We need a current transformer that goes round an insulated cable that's already in service. Our metering customers retrofit meters in old switchboards and can't disconnect the feeder just to thread a ring over it. It has to take cables from 20 to 44 mm over the sheath and turn 1000 A at 50 Hz into 5 A, at 5 VA and class 1 to IEC 61869-2. It must carry 1200 A for good in 50 °C air, with the cable sheath itself at up to 80 °C. In a fault the meter shouldn't see more than five times its rated current. The highest system voltage is 720 V, and the test is 3 kV for a minute. Dry indoor use only.

The fitter works bare-handed, with no tools and no push over 50 N, and must be able to take it off again and reuse it. Nothing in those boards offers a mounting point, so it has to stay put on the cable alone, vertical runs included. Keep it under 1.1 kg. Once fitted it should be no more than 85 mm wide, 115 mm along the cable and 145 mm high, not counting the lead. The lead has to reach a meter 400 mm away, end ready for 1.5 mm² screw terminals, and stand a 60 N tug.

We'll make 20,000 a year. We're a plastics moulder with a coil-winding bench, and assembly is by hand. Moulded parts must leave the tool in the shape they're fitted in, because we have no step for folding them afterwards.

---

**Where the copper goes**

The meter wants 5 A at 5 VA, so a flexible air-cored loop is out: it gives a small voltage and no power. I need an iron core that opens. The cable is one primary turn, so the ratio asks for 200 secondary turns. I wind 198, and the two missing turns make up for magnetising current.

The 85 mm width decides the layout. A coil on each leg beside the window would need 99 turns of 1.7 mm wire a side, in five nested layers about 8 mm deep. With copper on both faces of a 6.9 mm leg that is nearly 23 mm a side, or 89 mm with the 44 mm window, before any bobbin or wall. So one coil sits on the bottom yoke, under the cable, and the sides carry only core and housing. Height is the dimension I can spend.

The wire is 1.7 mm, or 2.27 mm², which gives 2.2 A/mm² at 5 A and 2.6 at 6 A. Nine layers of 22 turns, 1.77 mm over the enamel, take 39.8 mm of the 40.2 mm between the flanges.

**What sizes the iron**

The warm winding and the burden come to about 0.43 ohm, so the coil must induce 5 × 0.43 = 2.15 V. The core is 6.9 × 25 mm, about 164 mm² of net steel, and 2.15 / (4.44 × 50 × 198 × 164e-6) is only 0.30 T. But the coil sits well below the cable, and leakage flux loads the upper half too. I estimate 1.2 T in the top yoke at 1000 A and 1.4 T at 1200 A, still to be tested. Ferrite saturates near 0.4 T, so it loses. A 5 mm build of steel would see 1.4 × 6.9 / 5 = 1.9 T, so that loses too. Much more iron would pass more fault current to the meter.

Both halves are Us of grain-oriented strip, wound as a ring, annealed, impregnated and cut. The poles are then ground, lapped and oiled, and halves stay in pairs. The joints govern accuracy: I estimate a ratio error of -0.2% with 10 µm at each pole and -1.0% with 20 µm. The poles must therefore be pressed together and must find each other squarely.

**Closing the ring**

The housing is a deep base and a hinged head in flame-retardant PA6, which bears the repeated bending of latches and pawls. The price is that nylon swells with moisture and creeps.

The upper core floats in the head on lips 2 mm below its working position. A spring strap, 2 mm thick and about 19 mm wide, forms the roof over it. The strap's rib is moulded 2.5 mm into the core's space, so shutting the head lifts the core off its lips and loads the poles. Some 83 mm of nylon lies in that loop. Swelling takes about 0.55 mm, 40 K of warming 0.25, play 0.25 and tolerances 0.2, which leaves 1.25 mm of bend. I estimate 15 N on the poles when conditioned, 6 N when warm and 50 N when quite dry. Two sprung fingers centre the core sideways.

A film hinge would need folding after moulding, which we can't do. I use a row of 4 mm knuckles on two bought grooved pins, 1.5 × 10 mm. Their ridged halves bite into the base and the head turns on the smooth halves. On the other side a tab with a 12 mm opening springs under a catch 10.6 mm wide, and a finger nail frees it.

The arch is 46.6 mm wide at the split because the head swings. A 44 mm cable on the trough floor reaches 60.1 mm from the hinge axis, and the far core leg passes at the same 60.1 mm. A full-size cable may brush it.

**Staying on the cable**

Ordinary cable ties must be cut off, and a screwed saddle needs a tool. Instead a clamp slides down each end face, with two toothed legs in guides on the base. The legs stand 44.4 mm apart. Their teeth are at 2.1 mm, and each pawl carries two teeth side by side, half a pitch apart, so the clamp locks every 1.05 mm. A single row that fine would have teeth half as deep.

A 2 mm thick bow in each clamp meets the cable and gives by 2.5 mm before a bump stops it. I estimate 13.5 N/mm, so 34 N at the stop and about 20 N after it slips back by up to one click. With bare nylon bows, at a friction of 0.2 on bow and trough, two clamps would hold 2 × 2 × 20 × 0.2 = 16 N. Nylon relaxes to about half, and 8 N is too little for 9.6 N of weight. So a pad of EPDM rubber, 12 × 3 mm and 1 mm thick, is glued under each bow. At a friction of 0.5 there and 0.2 in the trough, the clamps hold 2 × 20 × (0.5 + 0.2) = 28 N when new and 2 × 10 × (0.5 + 0.2) = 14 N when relaxed, both before heat softens the bow.

**Insulation and the lead**

Two identical PBT-GF30 bobbin halves close round the yoke with 1.2 mm walls, and tape covers their seams. PBT takes the coil's heat without nylon's swelling. Two tinned brass pins point down from the bobbin. Their bare ends start 18.6 mm below the core's underside.

A nylon deck, 1.5 mm thick, forms the trough, snaps into four windows in the base and holds the core down through the bobbin flanges. It ends 0.6 mm below the poles, so it can't hold them apart.

The lead is a bought two-core 1.5 mm² cable, 6 mm across, with a 105 °C sheath and 125 °C cores because the coil warms them. A bar on two 2.9 × 9.5 screws squeezes it to 4.6 mm over a rib. It leaves by a rimmed slot in the floor and ends in 8 mm ferrules.

**Making and assembling it**

At 20,000 a year every rigid plastic piece earns an injection mould. The base needs slides for its snap windows and catch, and the head for its fingers; pins form the hinge bores. Deck, clamps, bobbin halves and grip come from plain two-plate moulds, so their features must open along one pull. The terminal pins are cold-headed and knurled, and the label and the rubber pads are die-cut.

1. Condition the nylon in moist air. Glue the bobbin halves round the lower yoke, press in the pins, tape, wind, solder the ends, then tape and varnish.
2. Thread the finished lead up into the base, screw down the grip and press the cores into their forks.
3. Hold the coil above the base and solder the lead to the pins. Lower it, with the slack folding into loops beneath, and snap in the deck.
4. Snap the upper core into the head, set the head on and press in the hinge pins.
5. Glue the pads under the clamps' bows with a heat-resistant instant glue. Test ratio, polarity and insulation, then add label and clamps.

**Check against the brief**

- Cables of 20 to 44 mm: to be tested at the top end, where the swinging core leg has no clearance to spare. If it binds, the cores and head must be widened. The rack locks over the whole range.
- 1000/5 A, 5 VA, class 1: to be tested. It depends on pole gaps under about 15 µm, and creep lowers the pole force over the years. The force left at the end has to be worked out; if it's too low, the strap needs a steel spring.
- Five times current at most: to be tested. I expect saturation from about 1.6 times.
- 1200 A in 50 °C air: to be tested, but likely missed with a hot cable. I estimate a 64 K winding rise where class E allows 65 K. With the cable at 80 °C the winding reaches about 119 °C, which is 69 K above the air, so the coil needs thicker wire or insulation of a higher class.
- 720 V and 3 kV: to be tested.
- Bare hands, 50 N: to be tested. I estimate 43 N on a clamp of conditioned nylon. A dry bow is about twice as stiff and would take some 68 N to its stop, so it must change, as below. Dry nylon puts about 26 N of strap force on the latch side, plus the catch's ramp.
- Removable: to be tested. Both pawls of a clamp must be lifted by hand at once while it is drawn up. The clamps come right off, so they can be dropped; that stays open until a cord ties them to the base.
- Holding on a vertical run: to be tested. I estimate 28 N when new and 14 N once the nylon has relaxed, against 9.6 N of weight. But if a hot sheath halves the bow's stiffness, as warmth does the strap's, only 7 N is left and the unit slips. The bow needs a steel spring or a plastic that softens and creeps less. The pads' friction has to be tested on warm and dusty sheaths: below 0.28 the relaxed clamps would slip. They can be pressed on by a click.
- Under 1.1 kg: met at about 0.98 kg, of which copper is 0.48 and iron 0.31.
- Size: met. It is 75.5 mm of 85 over hinge and latch, 100 mm of 115 over the clamps and about 129 mm of 145 high with the clamps raised on a 44 mm cable. The head, opened to 90 degrees, needs some 45 mm more beside the hinge, so units on close neighbouring cables must be staggered.
- Lead: reach met, at 0.5 m for 0.4 m, and ends met, with 1.5 mm² ferrules. The 60 N tug is to be tested.
- Production limits: met. No moulded piece is folded.

An open secondary gives a dangerous voltage, so the label must tell the fitter to wire or short the lead before shutting the head on a live cable, and to open the head again before freeing the lead. This warning belongs above the ratings; the label's print isn't in the model yet.

design.py (build123d, millimetres) builds the pieces and their assembly, and ends with product, the parts list, where each made piece names the folder of its shop programs. Its other words: bodies: what moves as one, the first standing still; joins: how the copies of a body hold; joints: a tree, each at 0 in the pose drawn; after: joints that move first; holds_by: the pair that keeps a setting, or hand, or load; stops: copies that meet at the end of a range; order: each copy with the way it comes from, and how far; show: about six seconds of the product at work; stands: false if it is held, hung or bolted down; mounted: what a wall, door or bench holds; comes_out: pulls right out; in_place: wound, tied or threaded where it sits; limbs: a latch, tab or flap that bends as part of its piece; yearly: how many are made in a year; spec: the ratings, loads, sizes and flows of such a product; harnesses: wires and cables with their ends, holds and runs, cut to length.

FILE: design.py
"""Split-core cable current transformer, 1000/5 A, 5 VA, class 1, for insulated cables to 44 mm."""
from functools import cache
from math import cos, pi, radians, sin, tan

from build123d import *


# Housing. Base, head, deck and cores have their origin in the middle of the split plane.
SPLIT_Z = 105
HALF_W, HALF_D, WALL, BEVEL, EDGE_R = 34.4, 34, 2, 3, 0.6
DRAFT, SIDE_DRAFT, RIB_DRAFT = 1, 1.2, 0.6
PLAY, GAP, TOUCH = 0.2, 0.3, 0.05  # in a running fit, under a catch, and between teeth that are engaged
REACH = 60  # from the middle to well outside
BASE_H, BASE_KNEE, BASE_FOOT = 75.6, 65.6, (28.6, -73)
RELIEF, RELIEF_SLOPE, RELIEF_R, RELIEF_Z, STEM_W = 0.6, 50, 34, -2, 17.4
HOOD_W, HOOD_D, HOOD_H, HOOD_KNEE, HOOD_EAVE = 33, 31.2, 45.3, 38.7, (27.4, 44.4)
BOSS_KNEE, BOSS_H = 6, 39.7

# Window: mates with a round insulated cable of up to 44 mm (cable type to IEC 61869-2)
CABLE_D = 44
TROUGH_W, TROUGH_H, TROUGH_R, TROUGH_DRAFT = 21, 13, 10, 3
ARCH_W, ARCH_DRAFT = 23.3, 3.5
ARCH_H, ARCH_R = 34, 14

# Cut core of wound strip
CORE_IN, CORE_W, CORE_TOP = 23.1, 25, 43.5
CORE_BUILD = 6.9  # burden and leakage flux make 1.2 T in the top yoke at the rated current and 1.4 T at 120 %
UPPER_R, LOWER_R, LOWER_H = 5, 1.5, 41  # inner corners, which clear the strap and leave room for the coil; the lower half's height
CORE_OUT = CORE_IN + CORE_BUILD

# Spring strap, centring fingers and core ribs of the head
SLOT_Z, SLOT_OUT, STRAP_W, STRAP_PEAK, STRAP_R = 20.4, CORE_W / 2 + PLAY, 19.4, 50.8, 14.5
DIP_Z, DIP_R = 42.8, 50
PRESSER_L, PRESSER_DRAFT = 16, 10  # a rib under the dip bears on the middle of the core
STRAP_BITE = 2.5  # the dip and its rib are drawn as moulded, so far into the upper core; fitted, they press the poles together
FINGER_SLOT_W, FINGER_SLOT_X, FINGER_W, FINGER_TIP, FINGER_T = 6.8, 26.5, 4.2, (34, 38.3), 1.7
NOSE_Z, NOSE_ROOT, NOSE_BITE = 32.5, 27.5, 0.3  # each finger's nose is drawn as moulded, so far into the core's side
RIB_T, RIB_R = 1.2, 8
LIP_L, LIP_H, LIP, LIP_LAND, FLOAT = 10, 3, 0.8, 0.5, 2  # lips keep the upper core in the open head
LIP_Z = CORE_TOP - CORE_BUILD - FLOAT

HINGE_X, KNUCKLE_D, BEAD_L, KNUCKLE_L = 37, 4, 41, 5
LEDGE_L, LEDGE_H, LEDGE_SLOPE, LEDGE_LEAN = 53, 2.8, 27, 8
HINGE_PIN_D, HINGE_PIN_L = 1.5, 10  # the head turns on the smooth half
HINGE_RIDGE_D, HINGE_HOLE = 1.6, 1.55  # the outer half's ridges bite into the base's knuckle, whose hole is 1.5 H11
KNUCKLE_Y = (BEAD_L - KNUCKLE_L) / 2

# Latch on the left side
TAB_X, TAB_W, TAB_T, TAB_TOP, TAB_END, TAB_EYE, TAB_LEAD = HALF_W + 0.5, 30, 1.6, 12, -19, 12, 0.7
CATCH_Z, CATCH_W, CATCH, CATCH_RAMP, LAND = -13, 10.6, 0.8, 7, 0.6
EYE_Z = CATCH_Z - GAP

# Clamps
CLAMP_T, CLAMP_R, CLAMP_Y = 3.6, 0.5, HALF_D + 2 * PLAY
CLAMP_TOP, CLAMP_EAVE, CLAMP_KNEE, KNEE_R, BRIDGE_Z, SLOT_R = 23, (25.2, 19), 13, 6, 8, 0.8
LEG_W, LEG_END, LEG_R, RAIL = 9, -54, 3, 1.4
LEG_IN = CABLE_D / 2 + PLAY
LEG_X, LEG_FACE = LEG_IN + LEG_W / 2, CLAMP_Y + CLAMP_T
PITCH, TOOTH, TOOTH_RUN, TEETH, TEETH_ABOVE = 2.1, 1, 0.85, 28, 9
BOW_X, BOW_T, BOW_SWELL, BOW_LOW, BOW_MID, BOW_R, BOW_ARC = 19.3, 2, 0.5, -3.4, 0.5, 5.5, 30
BUMP_LOW, BUMP_MID, BUMP_ROOT, BUMP_R, BUMP_ARC = (11.6, 3.6), (0, 5.2), 15.3, 6, 45  # the bow gives by more than two clicks before it meets the bump
PAD_L, PAD_W, PAD_T = 12, 3, 1  # a rubber pad under the bow grips the cable's sheath
SHELF_Z, SHELF_T, SHELF_END, SHELF_OUT, SHELF_BLEND, SHELF_TIPS = 12.2, 2.3, 7.4, 12, 1, ((27, 16.8), (28.7, 15))
SEAL_W, SEAL_H, SEAL_DEPTH = 7, 3.8, 10  # hole for a sealing wire

# Guides and pawls
GUIDE_H, GUIDE_Y, GUIDE_BEVEL = 9.6, 44.2, 2.3
PAWL_Y, PAWL_W, PAWL_T, PAWL_END = LEG_FACE + PLAY, 4.4, 1.4, -14
PAWL_ROOT, PAWL_Z, PAWL_BITE, PAWL_LAND, PAWL_GAP = -1.2, -12, 0.9, 0.2, 1.1
PAWL_TEETH = [(LEG_X - PAWL_W / 2, PAWL_Z), (LEG_X + PAWL_W / 2, PAWL_Z + PITCH / 2)]  # side by side, they click in turn at each half pitch

# Deck, and the windows in the base that its barbs snap into
DECK_T, DECK_X, DECK_Z = 1.5, HALF_W - WALL - GAP, -0.6  # the poles stand proud of it
SNAP_Y, SNAP_W, SNAP_TOP, SNAP_H, BARB = 23.6, 4.4, -3.3, 4, 0.9
BARB_Z, BARB_END = SNAP_TOP - TOUCH, SNAP_TOP - SNAP_H + GAP

# Coil on the lower yoke, its bobbin and its terminal pins
PRIMARY_AMPS, SECONDARY_AMPS, WIRE_D, COIL_BUILD = 1000, 5, 1.7, 16.3  # wire to IEC 60317, class F enamel of grade 1
LAYERS, LAYER_TURNS = 9, 22  # two turns short of the ratio, which makes up for the magnetising current
TUBE_WRAP_T, WRAP_T, WRAP_L = 0.2, 0.3, 34
BORE_W, BORE_H = CORE_W + 2 * GAP, CORE_BUILD + 2 * GAP
BOBBIN_Z = CORE_BUILD - LOWER_H - BORE_H / 2  # the upper half lies on the yoke
BOBBIN_L, TUBE_T, TUBE_R = 2 * (CORE_IN - LOWER_R), 1.2, 1.8
FLANGE_T, FLANGE_W, FLANGE_H, WIRE_SLOT = 1.5, 61.4, 21.8, 3
TUBE_W, TUBE_H, COIL_L = BORE_W + 2 * TUBE_T, BORE_H + 2 * TUBE_T, BOBBIN_L - 2 * FLANGE_T
POST_X, POST_Y, POST_D, PEG_D, PEG_L = BOBBIN_L / 2 + 0.8, 20, 4, 1.6, 2.5
PIN_D, PIN_L, PIN_SEAT, PIN_COLLAR_D, PIN_COLLAR_T = 1.5, 11, 4, 2.4, 0.6
KNURL_FIT = 0.01  # interference of a pin's plain shank; the knurl that holds it is not drawn

# Ribs in the base: four cradle the lower core's corners, four flank its legs and carry the deck
CRADLE_X, CRADLE_Y, CRADLE_T, CRADLE_H = BOBBIN_L / 2 + 0.6, 7.5, 1.6, 4
FLANK_X, FLANK_Y, FLANK_T = CORE_IN + 2, CORE_W / 2 + 1, 0.8

# Lead and label
LEAD_D, LEAD_SWEEP = 6, [(31.5, 16), (42, 8.5), (60, 4.5), (80, 3)]
LEAD_X = 19.5  # the corner of the bend in which the lead falls from its grip through the base's bottom
TURN_X, TURN_R, LEAD_END, FERRULE_X, FERRULE_Y = 190, 60, 120, 70, 5
LEAD_CORE_D, SHRINK_L = 2.1, 15  # two cores of 1.5 mm2; a shrink sleeve covers so much of each end of the sheath
EXIT_X, EXIT_L, EXIT_W = 20, 12, 7  # the slot that it passes at a slant, with its sleeve on
EXIT_RIM, EXIT_SLOPE, EXIT_R = 1.5, 5, 0.8  # a low rim with a rounded mouth is its bushing
FERRULE_D, FERRULE_L, SLEEVE_D, SLEEVE_L = 2, 8, 4, 6  # DIN 46228-4 for the meter's screw terminals
LABEL_W, LABEL_H, LABEL_T, LABEL_R, LABEL_Z = 34, 17.4, 0.1, 2, -13.2

# Cord grip: two screws draw a bar down on its bosses, and it squeezes the lead on a rib of the floor
GRIP_X, GRIP_Z, GRIP_W, GRIP_T, GRIP_GAP = 5, -66.5, 8, 2.5, 4.6
SCREW_Y, SCREW_D, SCREW_L, SCREW_HEAD_D, SCREW_HEAD_H = 7.5, 2.9, 9.5, 5.5, 2.4
SCREW_BOSS_D, SCREW_PILOT, SCREW_PILOT_L, SCREW_HOLE = 6, 2.3, 7.6, 3.2

# Two forks in the base hold the lead's cores, whose slack lies in a loop on each side, clear of screws and coil
FORK_X, FORK_Y, FORK_W, FORK_H, FORK_THROAT, FORK_LEAD = -10, 14, 6, 3, 1.7, 15
LOOP_X, LOOP_Z, LOOP_R = 18, -70, 6.5

# The winding's ends and the lead's cores are hooked round the pins so far above their tips, and soldered
TAIL_D, TAIL_R, TAIL_HOOK, LEAD_HOOK = 2.5, 7, 4, 1.2
FREE = {"start": 38, "finish": 20, "to fork": 25, "loop": 88, "lead": 440, "to ferrule": 50.5}  # lengths of the runs

SIDES = (1, -1)
CORNERS = [(sx, sy) for sx in SIDES for sy in SIDES]
STANDING, HANGING = [(Align.CENTER, Align.CENTER, end) for end in (Align.MIN, Align.MAX)]


def lean(height, angle=DRAFT):
    return height * tan(radians(angle))


def outline(points, crown=None, rounds=()):
    """A symmetric face through the points of its right half, closed by an arc through the crown; rounds: (point, radius)."""
    left = [(-x, y) for x, y in points if x]
    with BuildSketch() as face:
        if crown is None:
            Polygon(*points, *left[::-1], align=None)
        else:
            with BuildLine():
                sides = Polyline(*left[::-1], *points)
                ThreePointArc(sides @ 1, (0, crown), sides @ 0)
            make_face()
        for (x, y), radius in rounds:
            fillet([v for v in face.vertices() if abs(abs(v.X) - x) + abs(v.Y - y) < 0.01], radius)
    return face.sketch


def wedge(width, bottom, top=REACH, angle=RIB_DRAFT):
    """A drafted section that is so wide at its bottom and opens upward by the angle."""
    return outline([(width / 2, bottom), (width / 2 + lean(top - bottom, angle), top)])


def prism(section, plane, mode=Mode.ADD, length=2 * REACH):
    """Extrudes a face or a polygon evenly to both sides of a plane."""
    face = Face(Wire.make_polygon(section)) if isinstance(section, list) else section
    return extrude(plane * face, length / 2, both=True, mode=mode)


def front_plane(depth, way):
    """A drafted front face; way is 1 on the head and -1 on the base."""
    return Plane((0, -depth, 0), (1, 0, 0), (0, -cos(radians(DRAFT)), way * sin(radians(DRAFT))))


def bevelled_body(face, depth, way, inset):
    """An outline drawn out between drafted front and back faces with bevelled edges."""
    face = offset(face, -inset, kind=Kind.INTERSECTION, mode=Mode.PRIVATE) if inset else face
    with BuildPart() as body:
        extrude(Plane.XZ * face, REACH, dir=(0, -1, 0))
        split(bisect_by=front_plane(depth - inset, way), keep=Keep.BOTTOM)
        chamfer(body.faces().sort_by(Axis.Y)[0].edges(), BEVEL - inset / 2)
        mirror(about=Plane.XZ)
    return body.part


@cache
def cup(inset=0):
    """The base's outer body, or with an inset its room; it runs on past the split."""
    sides = [(HALF_W + lean(z, SIDE_DRAFT), z) for z in (10, -BASE_KNEE)]
    return bevelled_body(outline([*sides, BASE_FOOT], -BASE_H), HALF_D, -1, inset)


@cache
def hood(inset=0):
    """The head's outer body, or with an inset its room: a box on a round boss."""
    box = outline([*[(HOOD_W - lean(z), z) for z in (-10, HOOD_KNEE)], HOOD_EAVE], HOOD_H)
    boss = outline([(HALF_W - lean(z), z) for z in (-12, BOSS_KNEE)], BOSS_H)
    return bevelled_body(box, HOOD_D, 1, inset) + bevelled_body(boss, HALF_D, 1, inset)


def trough(grow=0):
    floor, top = [(TROUGH_W + lean(z, TROUGH_DRAFT), z) for z in (-TROUGH_H, TROUGH_H)]
    face = outline([floor, top], rounds=[(floor, TROUGH_R)])
    return offset(face, grow, mode=Mode.PRIVATE) if grow else face


def trough_bevels():
    """They break the edges that the cable lies on."""
    bevel = extrude(Plane.XZ.offset(HALF_D - 1) * trough(), 2, dir=(0, -1, -1), mode=Mode.PRIVATE)
    return [bevel, bevel.mirror(Plane.XZ)]


def arch(radius=ARCH_R):
    foot, top = [(ARCH_W - lean(z, ARCH_DRAFT), z) for z in (-ARCH_H, ARCH_H)]
    return outline([foot, top], rounds=[(top, radius)])


def strap(inset=0):
    peak, dip = (HOOD_W - lean(STRAP_PEAK), STRAP_PEAK), (0, DIP_Z)
    face = outline([(HOOD_W, 0), peak, dip], rounds=[(peak, STRAP_R), (dip, DIP_R)])
    return offset(face, -inset, mode=Mode.PRIVATE) if inset else face


def finger():
    """From the nose down to the root, up the back and over the tip."""
    root, (x, z) = HOOD_W - lean(SLOT_Z), FINGER_TIP
    return [(CORE_OUT - NOSE_BITE, NOSE_Z), (root - WALL - lean(NOSE_ROOT - SLOT_Z), NOSE_ROOT), (root - WALL, SLOT_Z),
            (root, SLOT_Z), (x, z - FINGER_T), (x - EDGE_R, z), (x - FINGER_T, z)]


def ledge():
    """The hinge ledges of head and base in one; their outer faces lean back, so the open head lies on the base's side and can't prise the hinge."""
    with BuildPart() as bar:
        with BuildSketch(Plane.YZ.offset(HINGE_X)):
            add(outline([(LEDGE_L / 2, -LEDGE_H), (LEDGE_L / 2 + PLAY, 0), (LEDGE_L / 2, LEDGE_H)]))
        extrude(amount=-BEVEL, taper=-LEDGE_SLOPE)
        prism(outline([(HINGE_X - lean(abs(z), LEDGE_LEAN), z) for z in (-REACH, 0, REACH)]), Plane.XZ, Mode.INTERSECT)
    return bar.part


def on_hinge(diameter, length, ys=(0,)):
    with BuildPart() as rounds, Locations(*[(HINGE_X, y, 0) for y in ys]):
        Cylinder(diameter / 2, length, rotation=(90, 0, 0))
    return rounds.part


def pin_way(side):
    """The drafted bore that a hinge pin turns in; its floor stops the pin, and it runs out as a groove in the ledges."""
    r = (HINGE_PIN_D + PLAY) / 2
    with BuildPart() as way, Locations((HINGE_X, side * (BEAD_L / 2 - HINGE_PIN_L - PLAY), 0)):
        Cone(r, r + lean(REACH, RIB_DRAFT), REACH, rotation=(-90 * side, 0, 0), align=STANDING)
    return way.part


def guide_slot():
    with BuildPart() as slot:
        with BuildSketch(Plane.XY.offset(-GUIDE_H)), Locations((LEG_X, CLAMP_Y + CLAMP_T / 2)):
            Rectangle(LEG_W + 2 * PLAY, CLAMP_T + 2 * PLAY)
        extrude(amount=GUIDE_H, taper=-RIB_DRAFT)
    return slot.part


def at_corners(shape):
    return [Rot(Z=angle) * s for angle in (0, 180) for s in (shape, shape.mirror(Plane.XZ))]


def guide():
    """The guide at the right rear corner, with the pawl that hangs from its roof."""
    x, y, pocket = TROUGH_W - 2 * WALL, HALF_D - 2 * WALL, GUIDE_Y - WALL
    tip = LEG_FACE - PAWL_BITE
    with BuildPart() as block:
        with BuildSketch():
            Polygon((x, y), (HALF_W, y), (HALF_W, GUIDE_Y - GUIDE_BEVEL), (HALF_W - GUIDE_BEVEL, GUIDE_Y), (x, GUIDE_Y), align=None)
        extrude(amount=-GUIDE_H, taper=SIDE_DRAFT)
        fillet(block.faces().sort_by(Axis.Z)[0].edges(), EDGE_R)
        add(guide_slot(), mode=Mode.SUBTRACT)
        for width, start in ((PAWL_W + 2 * PAWL_GAP, LEG_FACE), (LEG_W, PAWL_Y + RAIL)):  # room for the pawl
            with BuildSketch(Plane.XY.offset(-GUIDE_H)), Locations((LEG_X, (start + pocket) / 2)):
                Rectangle(width, pocket - start)
            extrude(amount=GUIDE_H + PAWL_ROOT, taper=RIB_DRAFT, mode=Mode.SUBTRACT)
        with BuildSketch(Plane.XY.offset(-GUIDE_H)), Locations((LEG_X, PAWL_Y + PAWL_T + PAWL_GAP + WALL / 2)):
            Rectangle(RIB_T, WALL)  # a rib stops the lifted pawl before it is overbent
        extrude(amount=GUIDE_H + PAWL_ROOT / 2, taper=-RIB_DRAFT)
        with BuildPart():
            prism([(PAWL_Y, 0), (PAWL_Y, PAWL_END), (PAWL_Y + PAWL_T - PLAY, PAWL_END), (PAWL_Y + PAWL_T, 0)], Plane.YZ)
            for edge, z in PAWL_TEETH:
                tooth = [(PAWL_Y, z), (tip, z), (tip, z + PAWL_LAND), (PAWL_Y, z + PAWL_LAND + PAWL_Y - tip)]
                prism(tooth, Plane.YZ.offset(edge), length=PAWL_W)
            prism(Pos(LEG_X, 0) * wedge(PAWL_W - PLAY, PAWL_END), Plane.XZ, Mode.INTERSECT)
    return block.part


def make_base():
    knuckles, screws = (-KNUCKLE_Y, KNUCKLE_Y), [(GRIP_X, s * SCREW_Y) for s in SIDES]
    seat = Rot(X=180) * make_lower_core()
    with BuildPart() as base:
        add(cup())
        with BuildSketch(front_plane(HALF_D, -1)):  # sunk panels leave a raised disc and stem on each face
            Rectangle(2 * REACH, BASE_H, align=(Align.CENTER, Align.MAX))
            with Locations((0, RELIEF_Z)):
                Circle(RELIEF_R, mode=Mode.SUBTRACT)
            add(wedge(STEM_W - 2 * lean(BASE_H), -BASE_H, 0, DRAFT), mode=Mode.SUBTRACT)
        panels = extrude(amount=-RELIEF, taper=RELIEF_SLOPE, mode=Mode.PRIVATE)
        add([panels, panels.mirror(Plane.XZ), *trough_bevels()], mode=Mode.SUBTRACT)
        add([*at_corners(guide()), ledge()])
        split(bisect_by=Plane.XY, keep=Keep.BOTTOM)
        add(cup(WALL), mode=Mode.SUBTRACT)
        prism(trough(), Plane.XZ, Mode.SUBTRACT)
        with BuildPart():  # cradle and flanking ribs
            for x, y, top, thickness in ((CRADLE_X, CRADLE_Y, CRADLE_H - LOWER_H, CRADLE_T), (FLANK_X, FLANK_Y, DECK_Z - DECK_T, FLANK_T)):
                with BuildSketch(Plane.XY.offset(top)), GridLocations(x + HALF_W, 2 * y, 2, 2):
                    Rectangle(HALF_W - x, thickness)
                extrude(amount=-BASE_H, taper=-RIB_DRAFT)
            add(seat, mode=Mode.SUBTRACT)
            add(cup(WALL / 2), mode=Mode.INTERSECT)
        with BuildPart():  # the cord grip's rib and bosses
            with BuildSketch(Plane.XY.offset(GRIP_Z - GRIP_GAP)), Locations((GRIP_X, 0)):
                Rectangle(RIB_T, 2 * SCREW_Y)
            extrude(amount=-SCREW_L, taper=-DRAFT)
            with BuildSketch(Plane.XY.offset(GRIP_Z)), Locations(*screws):
                Circle(SCREW_BOSS_D / 2)
            extrude(amount=-SCREW_L, taper=-DRAFT)
            add(cup(WALL / 2), mode=Mode.INTERSECT)
        with BuildSketch(Plane.XY.offset(GRIP_Z)), Locations(*screws):
            Circle(SCREW_PILOT / 2)
        extrude(amount=-SCREW_PILOT_L, taper=RIB_DRAFT, mode=Mode.SUBTRACT)
        with BuildPart():  # the forks; a core snaps through each throat into a round seat
            with BuildSketch(Plane.XY.offset(LOOP_Z + FORK_H)), Locations(*[(FORK_X, s * FORK_Y) for s in SIDES]):
                Rectangle(RIB_T, FORK_W)
            extrude(amount=-BASE_H, taper=-RIB_DRAFT)
            with BuildSketch(Plane.YZ), Locations(*[(s * FORK_Y, LOOP_Z) for s in SIDES]):
                Circle(LEAD_CORE_D / 2)
                add(wedge(FORK_THROAT, LAND, FORK_H, FORK_LEAD))
            extrude(amount=-REACH, mode=Mode.SUBTRACT)
            add(cup(WALL / 2), mode=Mode.INTERSECT)
        with BuildPart():  # the rim round the lead's exit slopes with the curved bottom, and stays within its crown
            with BuildSketch(Plane.XY.offset(-BASE_H)), Locations((EXIT_X, 0)):
                SlotOverall(EXIT_L + 2 * EXIT_RIM, EXIT_W + 2 * EXIT_RIM)
            extrude(amount=2 * WALL, taper=-DRAFT)
            split(bisect_by=Plane((EXIT_X - EXIT_L / 2 - WALL, 0, -BASE_H), z_dir=(-lean(1, EXIT_SLOPE), 0, 1)), keep=Keep.TOP)
            add(cup(WALL / 2), mode=Mode.SUBTRACT)
        with BuildSketch(Plane.XY.offset(GRIP_Z)), Locations((EXIT_X, 0)):  # lead exit
            SlotOverall(EXIT_L, EXIT_W)
        extrude(amount=-REACH, mode=Mode.SUBTRACT)
        fillet(base.edges(Select.NEW), EXIT_R)
        with Locations(*[(sx * HALF_W, sy * SNAP_Y, SNAP_TOP - SNAP_H / 2) for sx, sy in CORNERS]):
            Box(3 * WALL, SNAP_W, SNAP_H, mode=Mode.SUBTRACT)
        root, tip = WALL / 2 - HALF_W, -TAB_X - CATCH
        prism([(root, CATCH_Z), (tip, CATCH_Z), (tip, CATCH_Z + LAND), (root, CATCH_Z + CATCH_RAMP)], Plane.XZ, length=CATCH_W)
        add([on_hinge(KNUCKLE_D + 2 * PLAY, BEAD_L - 2 * KNUCKLE_L), *map(pin_way, SIDES)], mode=Mode.SUBTRACT)
        add(on_hinge(KNUCKLE_D, KNUCKLE_L, knuckles))
        add(on_hinge(HINGE_HOLE, KNUCKLE_L, knuckles), mode=Mode.SUBTRACT)
    return base.part


def latch_tab():
    """Two arms and a bar that springs in under the catch; a finger nail gets behind its bevelled end."""
    root, out, thin = WALL / 2 - HALF_W, -TAB_X - TAB_T, lean(-TAB_END, RIB_DRAFT)
    with BuildPart() as tab:
        prism([(root, TAB_TOP), (out + thin, TAB_TOP - 2 * WALL), (out, 0), (out + thin, TAB_END), (-TAB_X - TAB_LEAD, TAB_END),
               (-TAB_X - thin / 2, TAB_END + BEVEL), (thin / 2 - TAB_X, 0), (root, 0)], Plane.XZ)
        prism(outline([(TAB_W / 2 - 1, TAB_END), (TAB_W / 2, 0), (TAB_W / 2 - 1, TAB_TOP)]), Plane.YZ, Mode.INTERSECT)
        prism(wedge(TAB_EYE, EYE_Z), Plane.YZ, Mode.SUBTRACT)
    return tab.part


def make_head():
    channel = outline([(SLOT_OUT + lean(abs(z - SLOT_Z), RIB_DRAFT), z) for z in (0, SLOT_Z, REACH)])
    rib_y, lip_y = SLOT_OUT + RIB_T, CORE_W / 2 - LIP
    with BuildPart() as head:
        add([hood(), ledge()])
        add(hood(WALL), mode=Mode.SUBTRACT)
        split(bisect_by=Plane.XY, keep=Keep.TOP)
        prism(arch(), Plane.XZ, Mode.SUBTRACT)
        with BuildPart():  # two ribs flank the core
            prism(wedge(2 * rib_y, 0), Plane.YZ)
            prism(channel, Plane.YZ, Mode.SUBTRACT)
            prism(arch(RIB_R), Plane.XZ, Mode.SUBTRACT)
            add(hood(WALL / 2), mode=Mode.INTERSECT)
        prism(wedge(2 * SLOT_OUT, SLOT_Z), Plane.YZ, Mode.SUBTRACT)
        with BuildPart():  # the spring strap, slotted on each side for a finger
            prism(strap() - strap(WALL), Plane.XZ)
            prism(wedge(STRAP_W, SLOT_Z, angle=-RIB_DRAFT), Plane.YZ, Mode.INTERSECT)
            for s in SIDES:
                prism(wedge(FINGER_SLOT_W, SLOT_Z), Plane.YZ.offset(s * HALF_W), Mode.SUBTRACT, 2 * (HALF_W - FINGER_SLOT_X))
            prism(wedge(RIB_T, CORE_TOP - STRAP_BITE, DIP_Z, PRESSER_DRAFT), Plane.XZ, length=PRESSER_L)
        with BuildPart():
            mirror(prism(finger(), Plane.XZ), Plane.YZ)
            prism(wedge(FINGER_W, SLOT_Z, angle=-RIB_DRAFT), Plane.YZ, Mode.INTERSECT)
        lip = [(rib_y, LIP_Z - LIP_H), (rib_y, LIP_Z), (lip_y, LIP_Z), (lip_y, LIP_Z - LIP_LAND), (SLOT_OUT + PLAY, LIP_Z - LIP_H)]
        mirror(prism(lip, Plane.YZ, length=LIP_L), Plane.XZ)
        add(latch_tab())
        add(on_hinge(KNUCKLE_D + 2 * PLAY, KNUCKLE_L + 2 * PLAY, (-KNUCKLE_Y, KNUCKLE_Y)), mode=Mode.SUBTRACT)
        add(on_hinge(KNUCKLE_D, BEAD_L - 2 * (KNUCKLE_L + PLAY)))
        add([pin_way(s) for s in SIDES], mode=Mode.SUBTRACT)
    return head.part


def leg_holes():
    """Where the core's legs pass the deck, with room for the barbs to spring in."""
    inner, outer = CORE_IN - PLAY, CORE_OUT + BARB
    with BuildPart() as holes:
        with BuildSketch(Plane.XY.offset(DECK_Z - DECK_T)), GridLocations(inner + outer, 0, 2, 1):
            Rectangle(outer - inner, CORE_W + 2 * PLAY)
        extrude(amount=DECK_T, taper=-DRAFT)
    return holes.part


def make_deck():
    hook = [(DECK_X - DECK_T, DECK_Z), (DECK_X, DECK_Z), (DECK_X, BARB_Z), (DECK_X + BARB, BARB_Z), (DECK_X + BARB, BARB_Z - LAND),
            (DECK_X - PLAY, BARB_END), (DECK_X - DECK_T + PLAY, BARB_END)]
    with BuildPart() as deck:
        with BuildSketch(Plane.XZ):
            add(trough(DECK_T))
            Rectangle(2 * DECK_X, 2 * (DECK_T - DECK_Z))
            with GridLocations(BOBBIN_L - FLANGE_T, 0, 2, 1):  # ribs bear on the bobbin and hold the core in its cradle
                add(wedge(RIB_T, BOBBIN_Z + FLANGE_H, 0, DRAFT))
            add(trough(), mode=Mode.SUBTRACT)
            split(bisect_by=Plane.XZ.offset(-DECK_Z), keep=Keep.TOP)
        extrude(amount=HALF_D, both=True)
        add(cup(WALL + PLAY), mode=Mode.INTERSECT)
        add(leg_holes(), mode=Mode.SUBTRACT)
        add(at_corners(prism(hook, Plane.XZ.offset(SNAP_Y), Mode.PRIVATE, SNAP_W - 2 * GAP)))
    return deck.part


def bow(inset=0, swell=0):
    corner, middle = (BOW_X, BOW_LOW), (0, BOW_MID + swell)
    face = outline([(BOW_X, CLAMP_KNEE), corner, middle], rounds=[(corner, BOW_R), (middle, BOW_ARC)])
    return offset(face, -inset, mode=Mode.PRIVATE) if inset else face


def shelf():
    """The dished thumb shelf, drafted from the plate to its rounded rim."""
    with BuildPart() as shell:
        for z, thin in ((CLAMP_T - 1, 0), (CLAMP_T + SHELF_OUT, lean(SHELF_OUT))):
            with BuildSketch(Plane.XY.offset(z)):
                with BuildLine():
                    arcs = [ThreePointArc((thin - x, y - s * thin), (0, middle - s * thin), (x - thin, y - s * thin))
                            for (x, y), middle, s in zip(SHELF_TIPS, (SHELF_Z, SHELF_Z - SHELF_T), SIDES)]
                    for end in (0, 1):
                        Line(arcs[0] @ end, arcs[1] @ end)
                make_face()
        loft()
        prism(outline([(LEG_X + LEG_W / 2, z) for z in (0, CLAMP_T + SHELF_END)], CLAMP_T + SHELF_OUT), Plane.XZ, Mode.INTERSECT)
        fillet(faces().sort_by(Axis.Z)[-1].edges(), EDGE_R)
    return shell.part


def seal_hole():
    with BuildPart() as hole:
        with BuildSketch(), Locations((0, SHELF_Z - SHELF_T / 2)):
            RectangleRounded(SEAL_W, SEAL_H, EDGE_R)
        extrude(amount=SEAL_DEPTH, taper=DRAFT)
    return hole.part


def make_clamp():
    """It lies on its back, z = 0, with its teeth up; y = 0 is level with the split."""
    foot, knee = (LEG_X + LEG_W / 2, LEG_END), (LEG_X + LEG_W / 2, CLAMP_KNEE)
    flanks = [(TEETH_ABOVE - k) * PITCH + PAWL_Z - TOUCH for k in range(TEETH)]
    rack = [point for y in flanks for point in ((y, CLAMP_T - PLAY), (y - TOOTH_RUN, CLAMP_T - TOOTH), (y - PITCH, CLAMP_T - TOOTH))]
    rack += [(LEG_END, CLAMP_T - TOOTH - PLAY), (LEG_END, CLAMP_T), (flanks[0], CLAMP_T)]
    with BuildPart() as clamp:
        with BuildSketch():
            add(outline([foot, knee, CLAMP_EAVE], CLAMP_TOP, [(foot, LEG_R), (knee, KNEE_R)]))
            add(outline([(LEG_IN, LEG_END), (LEG_IN, BRIDGE_Z)]), mode=Mode.SUBTRACT)
            add(bow())
            fillet([v for v in vertices() if abs(abs(v.X) - LEG_IN) + abs(v.Y - LEG_END) < 0.01], LEG_R)
            fillet([v for v in vertices() if abs(v.Y - BRIDGE_Z) < 0.01], SLOT_R)
        extrude(amount=CLAMP_T, taper=DRAFT)
        with BuildSketch():  # the slot that frees the bow, round the bump that limits its bending
            add(bow(BOW_T, BOW_SWELL))
            add(outline([BUMP_MID, BUMP_LOW, (BUMP_ROOT, BRIDGE_Z), (BOW_X, BRIDGE_Z), (BOW_X, CLAMP_TOP)],
                        rounds=[(BUMP_LOW, BUMP_R), (BUMP_MID, BUMP_ARC)]), mode=Mode.SUBTRACT)
            fillet([v for v in vertices() if abs(v.Y - BRIDGE_Z) < 0.01], SLOT_R)
        extrude(amount=CLAMP_T, taper=-DRAFT, mode=Mode.SUBTRACT)
        fillet(clamp.faces().sort_by(Axis.Z)[-1].edges(), CLAMP_R)
        add(shelf())
        fillet(clamp.edges(Select.NEW).sort_by(SortBy.LENGTH)[-2:].sort_by(Axis.Y)[-1], SHELF_BLEND)
        add(seal_hole(), mode=Mode.SUBTRACT)
        for s in SIDES:  # saw teeth between two rails: the slopes lead, the square flanks lock
            prism(rack, Plane.YZ.offset(s * LEG_X), Mode.SUBTRACT, LEG_W - 2 * RAIL)
    return clamp.part


def make_pad():
    """A strip of rubber sheet, drawn as it lies under its clamp's bow."""
    clamp = make_clamp()
    with BuildPart() as pad:
        with BuildSketch():
            add(bow(-PAD_T))
            with Locations((0, BOW_MID)):
                Rectangle(PAD_L, REACH, align=(Align.CENTER, Align.MAX), mode=Mode.INTERSECT)
        extrude(amount=PAD_W)
        add(clamp, mode=Mode.SUBTRACT)
    return pad.part


def core_half(height, radius, stock):
    """A U of wound strip with its poles on z = 0; stock is left on them for grinding."""
    with BuildPart() as core:
        with BuildSketch(Plane.XZ):
            RectangleRounded(2 * CORE_OUT, 2 * height, radius + CORE_BUILD)
            RectangleRounded(2 * CORE_IN, 2 * (height - CORE_BUILD), radius, mode=Mode.SUBTRACT)
        extrude(amount=CORE_W / 2, both=True)
        split(bisect_by=Plane.XY.offset(-stock), keep=Keep.TOP)
    return core.part


def make_upper_core(stock=0):
    return core_half(CORE_TOP, UPPER_R, stock)


def make_lower_core(stock=0):
    return core_half(LOWER_H, LOWER_R, stock)


def yoke_channel():
    return wedge(BORE_W, 0, BORE_H / 2, -RIB_DRAFT)


def make_bobbin_half():
    """Two of these close round the yoke, pegs in holes; the wire's ends leave by a flange's slot for the pins in the posts."""
    with BuildPart() as half:
        with BuildSketch(), GridLocations(BOBBIN_L - FLANGE_T, 0, 2, 1):
            Rectangle(FLANGE_T, FLANGE_W)
        extrude(amount=FLANGE_H, taper=RIB_DRAFT)
        chamfer(half.edges().filter_by(Axis.X).group_by(Axis.Z)[-1], BEVEL)
        prism(wedge(WIRE_SLOT, TUBE_H / 2), Plane.YZ, Mode.SUBTRACT)
        with BuildSketch(Plane.YZ):
            RectangleRounded(TUBE_W, TUBE_H, TUBE_R)
        extrude(amount=(BOBBIN_L - FLANGE_T) / 2, both=True)
        with BuildSketch(), GridLocations(2 * POST_X, 2 * POST_Y, 2, 2):
            Circle(POST_D / 2)
        extrude(amount=FLANGE_H, taper=RIB_DRAFT)
        split(bisect_by=Plane.XY, keep=Keep.TOP)
        prism(yoke_channel(), Plane.YZ, Mode.SUBTRACT)
        with Locations(*[(s * POST_X, POST_Y) for s in SIDES]):
            Cylinder(PEG_D / 2, 2 * PEG_L)
        with Locations(*[(s * POST_X, -POST_Y) for s in SIDES]):
            Cylinder((PEG_D + PLAY) / 2, PEG_L + 2 * PLAY, align=STANDING, mode=Mode.SUBTRACT)
        with Locations((0, 0, FLANGE_H)), GridLocations(2 * POST_X, 2 * POST_Y, 2, 2):
            Hole((PIN_D - KNURL_FIT) / 2, PIN_SEAT + PLAY)
    return half.part


def coil_layer(start, build, length):
    with BuildPart() as layer:
        with BuildSketch(Plane.YZ):
            for grow, mode in ((start + build, Mode.ADD), (start, Mode.SUBTRACT)):
                RectangleRounded(TUBE_W + 2 * grow, TUBE_H + 2 * grow, TUBE_R + grow, mode=mode)
        extrude(amount=length / 2, both=True)
    return layer.part


def make_tube_wrap():
    """Three layers of tape shut the bobbin's seams; their fringed edges, turned up the flanges, are not drawn"""
    return coil_layer(0, TUBE_WRAP_T, COIL_L)


def make_winding():
    return coil_layer(TUBE_WRAP_T, COIL_BUILD, COIL_L)


def make_coil_wrap():
    return coil_layer(TUBE_WRAP_T + COIL_BUILD, WRAP_T, WRAP_L)


def make_terminal_pin():
    with BuildPart() as pin:
        Cylinder(PIN_D / 2, PIN_L, align=STANDING)
        with Locations((0, 0, PIN_L - PIN_SEAT - PIN_COLLAR_T)):  # the collar seats on the bobbin; the end above it is knurled
            Cylinder(PIN_COLLAR_D / 2, PIN_COLLAR_T, align=STANDING)
    return pin.part


def make_hinge_pin():
    with BuildPart() as pin:
        Cylinder(HINGE_PIN_D / 2, HINGE_PIN_L, align=STANDING)
        Cylinder(HINGE_RIDGE_D / 2, HINGE_PIN_L / 2, align=STANDING)
    return pin.part


def make_cord_grip():
    with BuildPart() as grip:
        with BuildSketch():
            SlotCenterToCenter(2 * SCREW_Y, GRIP_W, rotation=90)
        extrude(amount=GRIP_T, taper=DRAFT)
        with GridLocations(0, 2 * SCREW_Y, 1, 2):
            Hole(SCREW_HOLE / 2)
    return grip.part


def make_screw():
    with BuildPart() as screw:
        Cylinder(SCREW_HEAD_D / 2, SCREW_HEAD_H, align=STANDING)
        fillet(screw.faces().sort_by(Axis.Z)[-1].edges(), SCREW_HEAD_H / 2)
        Cylinder(SCREW_D / 2, SCREW_L, align=HANGING)
    return screw.part


def make_ferrule():
    with BuildPart() as ferrule:
        Cylinder(SLEEVE_D / 2, SLEEVE_L, align=STANDING)
        Cylinder(FERRULE_D / 2, SLEEVE_L + FERRULE_L, align=STANDING)
    return ferrule.part


def make_label():
    with BuildPart() as label:
        with BuildSketch():
            RectangleRounded(LABEL_H, LABEL_W, LABEL_R)
        extrude(amount=LABEL_T)
    return label.part

COIL_Z = SPLIT_Z + BOBBIN_Z
PIN_Z = COIL_Z - FLANGE_H + PIN_SEAT - PIN_L
LEAD_Z, SHEATH_END = SPLIT_Z + GRIP_Z - GRIP_GAP / 2, GRIP_X - GRIP_W / 2 - SHRINK_L

if __name__ == "__main__":
    unit, coil = Pos(0, 0, SPLIT_Z), Pos(0, 0, COIL_Z)
    clamp, pad, bobbin_half = make_clamp(), make_pad(), make_bobbin_half()
    assembly = Compound(children=[
        unit * make_base(),  # Base-1
        unit * make_head(),  # Head-1
        unit * make_deck(),  # Deck-1
        *[unit * Rot(Z=a) * Pos(0, -CLAMP_Y, 0) * Rot(X=90) * clamp for a in (0, 180)],  # Clamp
        *[unit * Rot(Z=a) * Pos(0, -CLAMP_Y, 0) * Rot(X=90) * pad for a in (0, 180)],  # Pad
        unit * make_upper_core(),  # Upper core-1
        unit * Rot(X=180) * make_lower_core(),  # Lower core-1
        *[coil * Rot(X=a) * bobbin_half for a in (0, 180)],  # Bobbin half
        coil * make_tube_wrap(),  # Tube wrap-1
        coil * make_winding(),  # Winding-1
        coil * make_coil_wrap(),  # Coil wrap-1
        *[Pos(-POST_X, -s * POST_Y, PIN_Z) * make_terminal_pin() for s in SIDES],  # Terminal pin
        *[unit * Pos(HINGE_X, -s * BEAD_L / 2, 0) * Rot(X=-90 * s) * make_hinge_pin() for s in SIDES],  # Hinge pin
        unit * Pos(GRIP_X, 0, GRIP_Z) * make_cord_grip(),  # Cord grip-1
        *[unit * Pos(GRIP_X, -s * SCREW_Y, GRIP_Z + GRIP_T) * make_screw() for s in SIDES],  # Screw
        *[Pos(FERRULE_X, 2 * TURN_R + s * FERRULE_Y, SLEEVE_D / 2) * Rot(Y=-90) * make_ferrule() for s in SIDES],  # Ferrule
        unit * Pos(HALF_W + lean(LABEL_Z, SIDE_DRAFT), 0, LABEL_Z) * Rot(Y=90 + SIDE_DRAFT) * make_label(),  # Label-1
    ])

GREY, NYLON, POLYESTER, CORE_STEEL = "#d4d5d3 plastic", "PA6 V0", "PBT-GF30 V0", "grain-oriented electrical steel"
CLAMPS = [("front", "Clamp-1", -1), ("rear", "Clamp-2", 1)]
PAWLS = {f"{face} {side} pawl": (sx, sy) for face, _, sy in CLAMPS for side, sx in (("left", -1), ("right", 1))}
PAWL_LIFT, LATCH_LIFT, OPEN, CLAMP_OUT = 7, 5, 190, 2 - LEG_END


POLES = {"S1": (1, -1, "brown"), "S2": (2, 1, "blue")}  # the number of its pin and ferrule, its side and its colour
WIRING_AMPS = 1.2 * SECONDARY_AMPS  # the continuous rating


def arc(u, v, radius, start, end, step):
    return [(u + radius * cos(radians(a)), v + radius * sin(radians(a))) for a in range(start, end + step, step)]


def dressed(*via):
    return {"via": list(via), "dressed": True}


def soldered(net, height, out):
    k, side, _ = POLES[net]
    return {"on": f"Terminal pin-{k}", "by": "solder", "at": [PIN_D / 2 - POST_X, side * POST_Y, PIN_Z + height], "out": out}


def tail(name, net, at, out, *way):
    """An end of the winding's own wire, in class F sleeving of its pole's colour; it stays inside the cradle ribs on the way to its pin."""
    _, side, colour = POLES[net]
    return {"name": f"Winding {name}", "after": "Winding-1",
            "ends": {"coil": {"on": "Winding-1", "by": "lead", "at": at, "out": out}, "pin": soldered(net, TAIL_HOOK, [0.2, -side, 0])},
            "runs": [dressed("coil", FREE[name], *way, "pin")],
            "wires": [[net, "coil.1", "pin.1", f"{pi * WIRE_D ** 2 / 4:.2f} mm2 enamelled in glass sleeving {colour}", WIRING_AMPS]]}


def lead():
    """One cable from the pins to the ferrules; the single wires are its own cores, where the sheath is stripped."""
    fall = [[x, 0, z] for x, z in [(LEAD_X, LEAD_Z), *LEAD_SWEEP]]
    turn = [[x, y, LEAD_D / 2] for x, y in arc(TURN_X, TURN_R, TURN_R, -90, 90, 10)]
    way = [(SHEATH_END - LOOP_R, FORK_Y / 2), *arc(LOOP_X, FORK_Y + LOOP_R, LOOP_R, -90, 90, 30), (0, FORK_Y + 2 * LOOP_R)]
    ends = {"inner strip": {"by": "strip", "at": [SHEATH_END, 0, LEAD_Z], "along": [-1, 0, 0]},
            "outer strip": {"by": "strip", "at": [LEAD_END, 2 * TURN_R, LEAD_D / 2], "along": [-1, 0, 0]}}
    holds = {"grip": {"by": "Cord grip-1", "at": [GRIP_X, 0, LEAD_Z], "along": [1, 0, 0], "after": "Screw-2"},
             "inner sleeve": {"at": [SHEATH_END + SHRINK_L, 0, LEAD_Z], "along": [1, 0, 0]},
             "outer sleeve": {"at": [LEAD_END + SHRINK_L, 2 * TURN_R, LEAD_D / 2], "along": [-1, 0, 0]}}
    runs = [dressed("inner sleeve", GRIP_W / 2, "grip", FREE["lead"], *fall, *turn, "outer sleeve"),
            *[{"via": [f"{end} sleeve", SHRINK_L, f"{end} strip"], "cover": "shrink"} for end in ("inner", "outer")]]
    wires, cores = [], []
    for net, (k, side, colour) in POLES.items():
        pin, fork, meter, core = f"pin {net}", f"fork {net}", f"meter {net}", f"1.5 mm2 thin wall XLPE 125 C {colour}"
        ends[pin] = soldered(net, LEAD_HOOK, [1, side * 0.3, -0.2])
        ends[meter] = {"on": f"Ferrule-{k}", "drawn": f"Ferrule-{k}", "by": "ferrule",
                       "at": [FERRULE_X, 2 * TURN_R - side * FERRULE_Y, SLEEVE_D / 2], "out": [1, 0, 0]}
        holds[fork] = {"by": "Base-1", "at": [FORK_X, side * FORK_Y, SPLIT_Z + LOOP_Z], "along": [1, 0, 0], "after": "Screw-2"}
        bend, *loop = [[x, side * y, SPLIT_Z + LOOP_Z] for x, y in way]
        runs += [["inner strip", FREE["to fork"], bend, fork], dressed(fork, FREE["loop"], *loop, pin), ["outer strip", FREE["to ferrule"], meter]]
        wires += [[net, f"{pin}.1", f"inner strip.{k}", core, WIRING_AMPS], [net, f"outer strip.{k}", f"{meter}.1", core, WIRING_AMPS]]
        cores += [[net, str(k), str(k), colour, WIRING_AMPS]]
    return {"name": "Lead", "after": "Ferrule-2", "ends": ends, "holds": holds, "runs": runs, "wires": wires,
            "cables": [{"kind": "2x1.5 thin wall cable, grey PVC sheath 105 C", "d": LEAD_D, "from": "inner strip", "to": "outer strip", "cores": cores}]}


START_BEND = [[-(COIL_L + TAIL_D * (1 + y / TAIL_R)) / 2, y, z] for y, z in arc(-TAIL_R, COIL_Z - FLANGE_H + WIRE_D, TAIL_R, 0, -90, -45)]

product = {
    "name": "Split-core cable current transformer 1000/5 A",
    "yearly": 20000,
    "pieces": {
        "Base": {"folder": "base", "material": NYLON, "finish": GREY},
        "Head": {"folder": "head", "material": NYLON, "finish": GREY},
        "Deck": {"folder": "deck", "material": NYLON, "finish": GREY},
        "Clamp": {"folder": "clamp", "material": NYLON, "finish": "#c4201c plastic"},
        "Pad": {"folder": "pad", "material": "EPDM rubber", "finish": "black plastic"},
        "Upper core": {"folder": "upper_core", "material": CORE_STEEL, "finish": "black paint"},
        "Lower core": {"folder": "lower_core", "material": CORE_STEEL, "finish": "black paint"},
        "Bobbin half": {"folder": "bobbin_half", "material": POLYESTER, "finish": "black plastic"},
        "Tube wrap": {"folder": "tube_wrap", "material": "insulation winding", "finish": "yellow plastic"},
        "Winding": {"folder": "winding", "material": "copper winding", "finish": "copper"},
        "Coil wrap": {"folder": "coil_wrap", "material": "insulation winding", "finish": "yellow plastic"},
        "Terminal pin": {"folder": "terminal_pin", "material": "brass C260", "finish": "tin"},
        "Cord grip": {"folder": "cord_grip", "material": POLYESTER, "finish": "black plastic"},
        "Label": {"folder": "label", "material": "polyester film", "finish": "white plastic"},
        "Hinge pin": {"bought": f"half-length grooved pin ISO 8745 {HINGE_PIN_D} x {HINGE_PIN_L}, A1", "material": "stainless steel 303",
                      "finish": "stainless steel", "grams": 0.14},
        "Screw": {"bought": f"TAPPING {SCREW_D}x{SCREW_L}"},
        "Ferrule": {"bought": "insulated wire-end ferrule DIN 46228-4, 1.5 mm2 x 8", "material": "copper", "finish": "tin", "grams": 0.1},
    },
    # The upper core goes with the head but floats in it: on the lips when open, on the lower core when shut
    "bodies": {"base": ["Base-1"], "head": ["Head-1", "Upper core-1"], "front clamp": ["Clamp-1", "Pad-1"], "rear clamp": ["Clamp-2", "Pad-2"]},
    # Glue is the label's and the tapes' own adhesive, a dab between the bobbin's halves and on each pad, and the coil's varnish
    "joins": [
        ["Deck-1", "Base-1", "snap"], ["Upper core-1", "Head-1", "snap"], ["Label-1", "Base-1", "glue"],
        ["Bobbin half-1", "Bobbin half-2", "glue"], ["Tube wrap-1", "Bobbin half-1", "glue"],
        ["Winding-1", "Bobbin half-1", "glue"], ["Coil wrap-1", "Winding-1", "glue"],
        *[[f"Terminal pin-{k}", "Bobbin half-2", "press"] for k in (1, 2)],
        *[[f"Hinge pin-{k}", "Base-1", "press"] for k in (1, 2)],
        *[[f"Pad-{k}", f"Clamp-{k}", "glue"] for k in (1, 2)],
    ],
    "limbs": [
        {"name": "latch", "of": "Head-1", "box": [[-TAB_X - 2 * TAB_T, -TAB_W, TAB_END - 1], [1 - TAB_X, TAB_W, -0.1]],
         "at": [-TAB_X - TAB_T / 2, 0, SPLIT_Z], "axis": [0, 1, 0], "range": [0, LATCH_LIFT]},
        *[{"name": name, "of": "Base-1", "at": [sx * LEG_X, sy * (PAWL_Y + PAWL_T / 2), SPLIT_Z + PAWL_ROOT], "axis": [sy, 0, 0], "range": [0, PAWL_LIFT],
           "box": [[sx * LEG_X - PAWL_W * 0.6, sy * PAWL_Y - 2, PAWL_END - 1], [sx * LEG_X + PAWL_W * 0.6, sy * PAWL_Y + 2, PAWL_ROOT - 0.1]]}
          for name, (sx, sy) in PAWLS.items()],
    ],
    "joints": [
        # The head swings by hand only when unlatched; shut, the strap holds it against the catch, GAP off the rim there
        {"name": "open", "type": "hinge", "on": "base", "moves": "head", "at": [HINGE_X, 0, SPLIT_Z], "axis": [0, 1, 0], "range": [0, OPEN],
         "after": {"latch": LATCH_LIFT}, "holds_by": "hand"},
        # Both pawls hold a clamp, and are lifted only to draw it out; going in, it clicks past them
        *[{"name": f"{face} slide", "type": "slide", "on": "base", "moves": f"{face} clamp", "at": [0, sy * CLAMP_Y, SPLIT_Z], "axis": [0, 0, 1],
           "range": [-BRIDGE_Z, CLAMP_OUT], "comes_out": True, "holds_by": [f"{face} left pawl", copy],
           "after": {name: PAWL_LIFT for name in PAWLS if face in name}} for face, copy, sy in CLAMPS],
    ],
    "stops": [
        *[{"joint": "open", "at": angle, "between": ["Head-1", "Base-1"]} for angle in (0, OPEN)],
        *[{"joint": f"{face} slide", "at": -BRIDGE_Z, "between": [copy, "Base-1"]} for face, copy, _ in CLAMPS],
    ],
    # All wiring is on the base, and none crosses the hinge. Joints are made with lead-free Sn-Ag-Cu solder.
    "harnesses": [
        tail("start", "S1", [-(COIL_L + TAIL_D) / 2, 0, COIL_Z - TUBE_H / 2 - WIRE_D], [0, 0, -1], *START_BEND),  # down the flange's slot
        tail("finish", "S2", [-(COIL_L + WRAP_L) / 4, 0, COIL_Z - TUBE_H / 2 - TUBE_WRAP_T - COIL_BUILD], [0, 1, -0.4]),  # beside the wrap
        lead(),
    ],
    "order": [
        {"group": "coil", "steps": [
            {"put": ["Lower core-1"]},
            {"put": ["Bobbin half-1"], "from": [0, 0, 1], "travel": 45},
            {"put": ["Bobbin half-2"], "from": [0, 0, -1], "travel": 15},
            {"put": ["Terminal pin-1", "Terminal pin-2"], "from": [0, 0, -1], "travel": 10},
            {"put": ["Tube wrap-1"], "in_place": "wound"},
            {"put": ["Winding-1"], "in_place": "wound"},
            {"put": ["Coil wrap-1"], "in_place": "wound"}]},
        {"group": "top", "steps": [{"put": ["Head-1"]}, {"put": ["Upper core-1"], "from": [0, 0, -1], "travel": 65}]},
        {"group": "front", "steps": [{"put": ["Clamp-1"]}, {"put": ["Pad-1"], "from": [0, 0, -1], "travel": 60}]},
        {"group": "rear", "steps": [{"put": ["Clamp-2"]}, {"put": ["Pad-2"], "from": [0, 0, -1], "travel": 60}]},
        {"put": ["Base-1"]},
        # The lead comes stripped and sleeved, with its ferrules crimped on; it is threaded in from below, gripped, and its cores are pressed into the forks
        {"put": ["Ferrule-1", "Ferrule-2"], "from": [-1, 0, 0], "travel": 15},
        {"put": ["Cord grip-1"], "from": [0, 0, 1], "travel": 75},
        {"put": ["Screw-1", "Screw-2"], "from": [0, 0, 1], "travel": 80},
        # The cores are soldered while the pins are held above the rim, and fold into their loops as the coil goes down
        {"put": ["@coil"], "from": [0, 0, 1], "travel": 75},
        {"put": ["Deck-1"], "from": [0, 0, 1], "travel": 25},
        {"put": ["@top"], "from": [0, 0, 1], "travel": 30},
        {"put": ["Hinge pin-1"], "from": [0, -1, 0], "travel": 35},
        {"put": ["Hinge pin-2"], "from": [0, 1, 0], "travel": 35},
        {"put": ["Label-1"], "from": [1, 0, 0], "travel": 15},
        {"put": ["@front"], "from": [0, 0, 1], "travel": 60},
        {"put": ["@rear"], "from": [0, 0, 1], "travel": 60},
    ],
    "show": [
        {"move": {name: PAWL_LIFT for name in PAWLS}, "seconds": 0.3},
        {"move": {"front slide": CLAMP_OUT, "rear slide": CLAMP_OUT}, "seconds": 1.1},
        {"move": {"latch": LATCH_LIFT}, "seconds": 0.3},
        {"move": {"open": 115}, "seconds": 1.4},
        {"move": {"open": 0}, "seconds": 1.3},
        {"move": {"latch": 0}, "seconds": 0.2},
        {"move": {"front slide": 0, "rear slide": 0}, "seconds": 1.2},
        {"move": {name: 0 for name in PAWLS}, "seconds": 0.2},
    ],
    "stands": False,
    "mounted": ["Base-1"],  # it is not bolted: it hangs on the primary cable, which the clamps press into its trough
    "spec": {"volts": 720, "amps": PRIMARY_AMPS, "hz": 50, "ka": 60, "watts_lost": 6, "ip": 20, "mates": [["Deck-1", f"round cable {CABLE_D}"]],
             "loads": [{"joint": f"{face} slide", "newtons": 50} for face, _, _ in CLAMPS]},
}
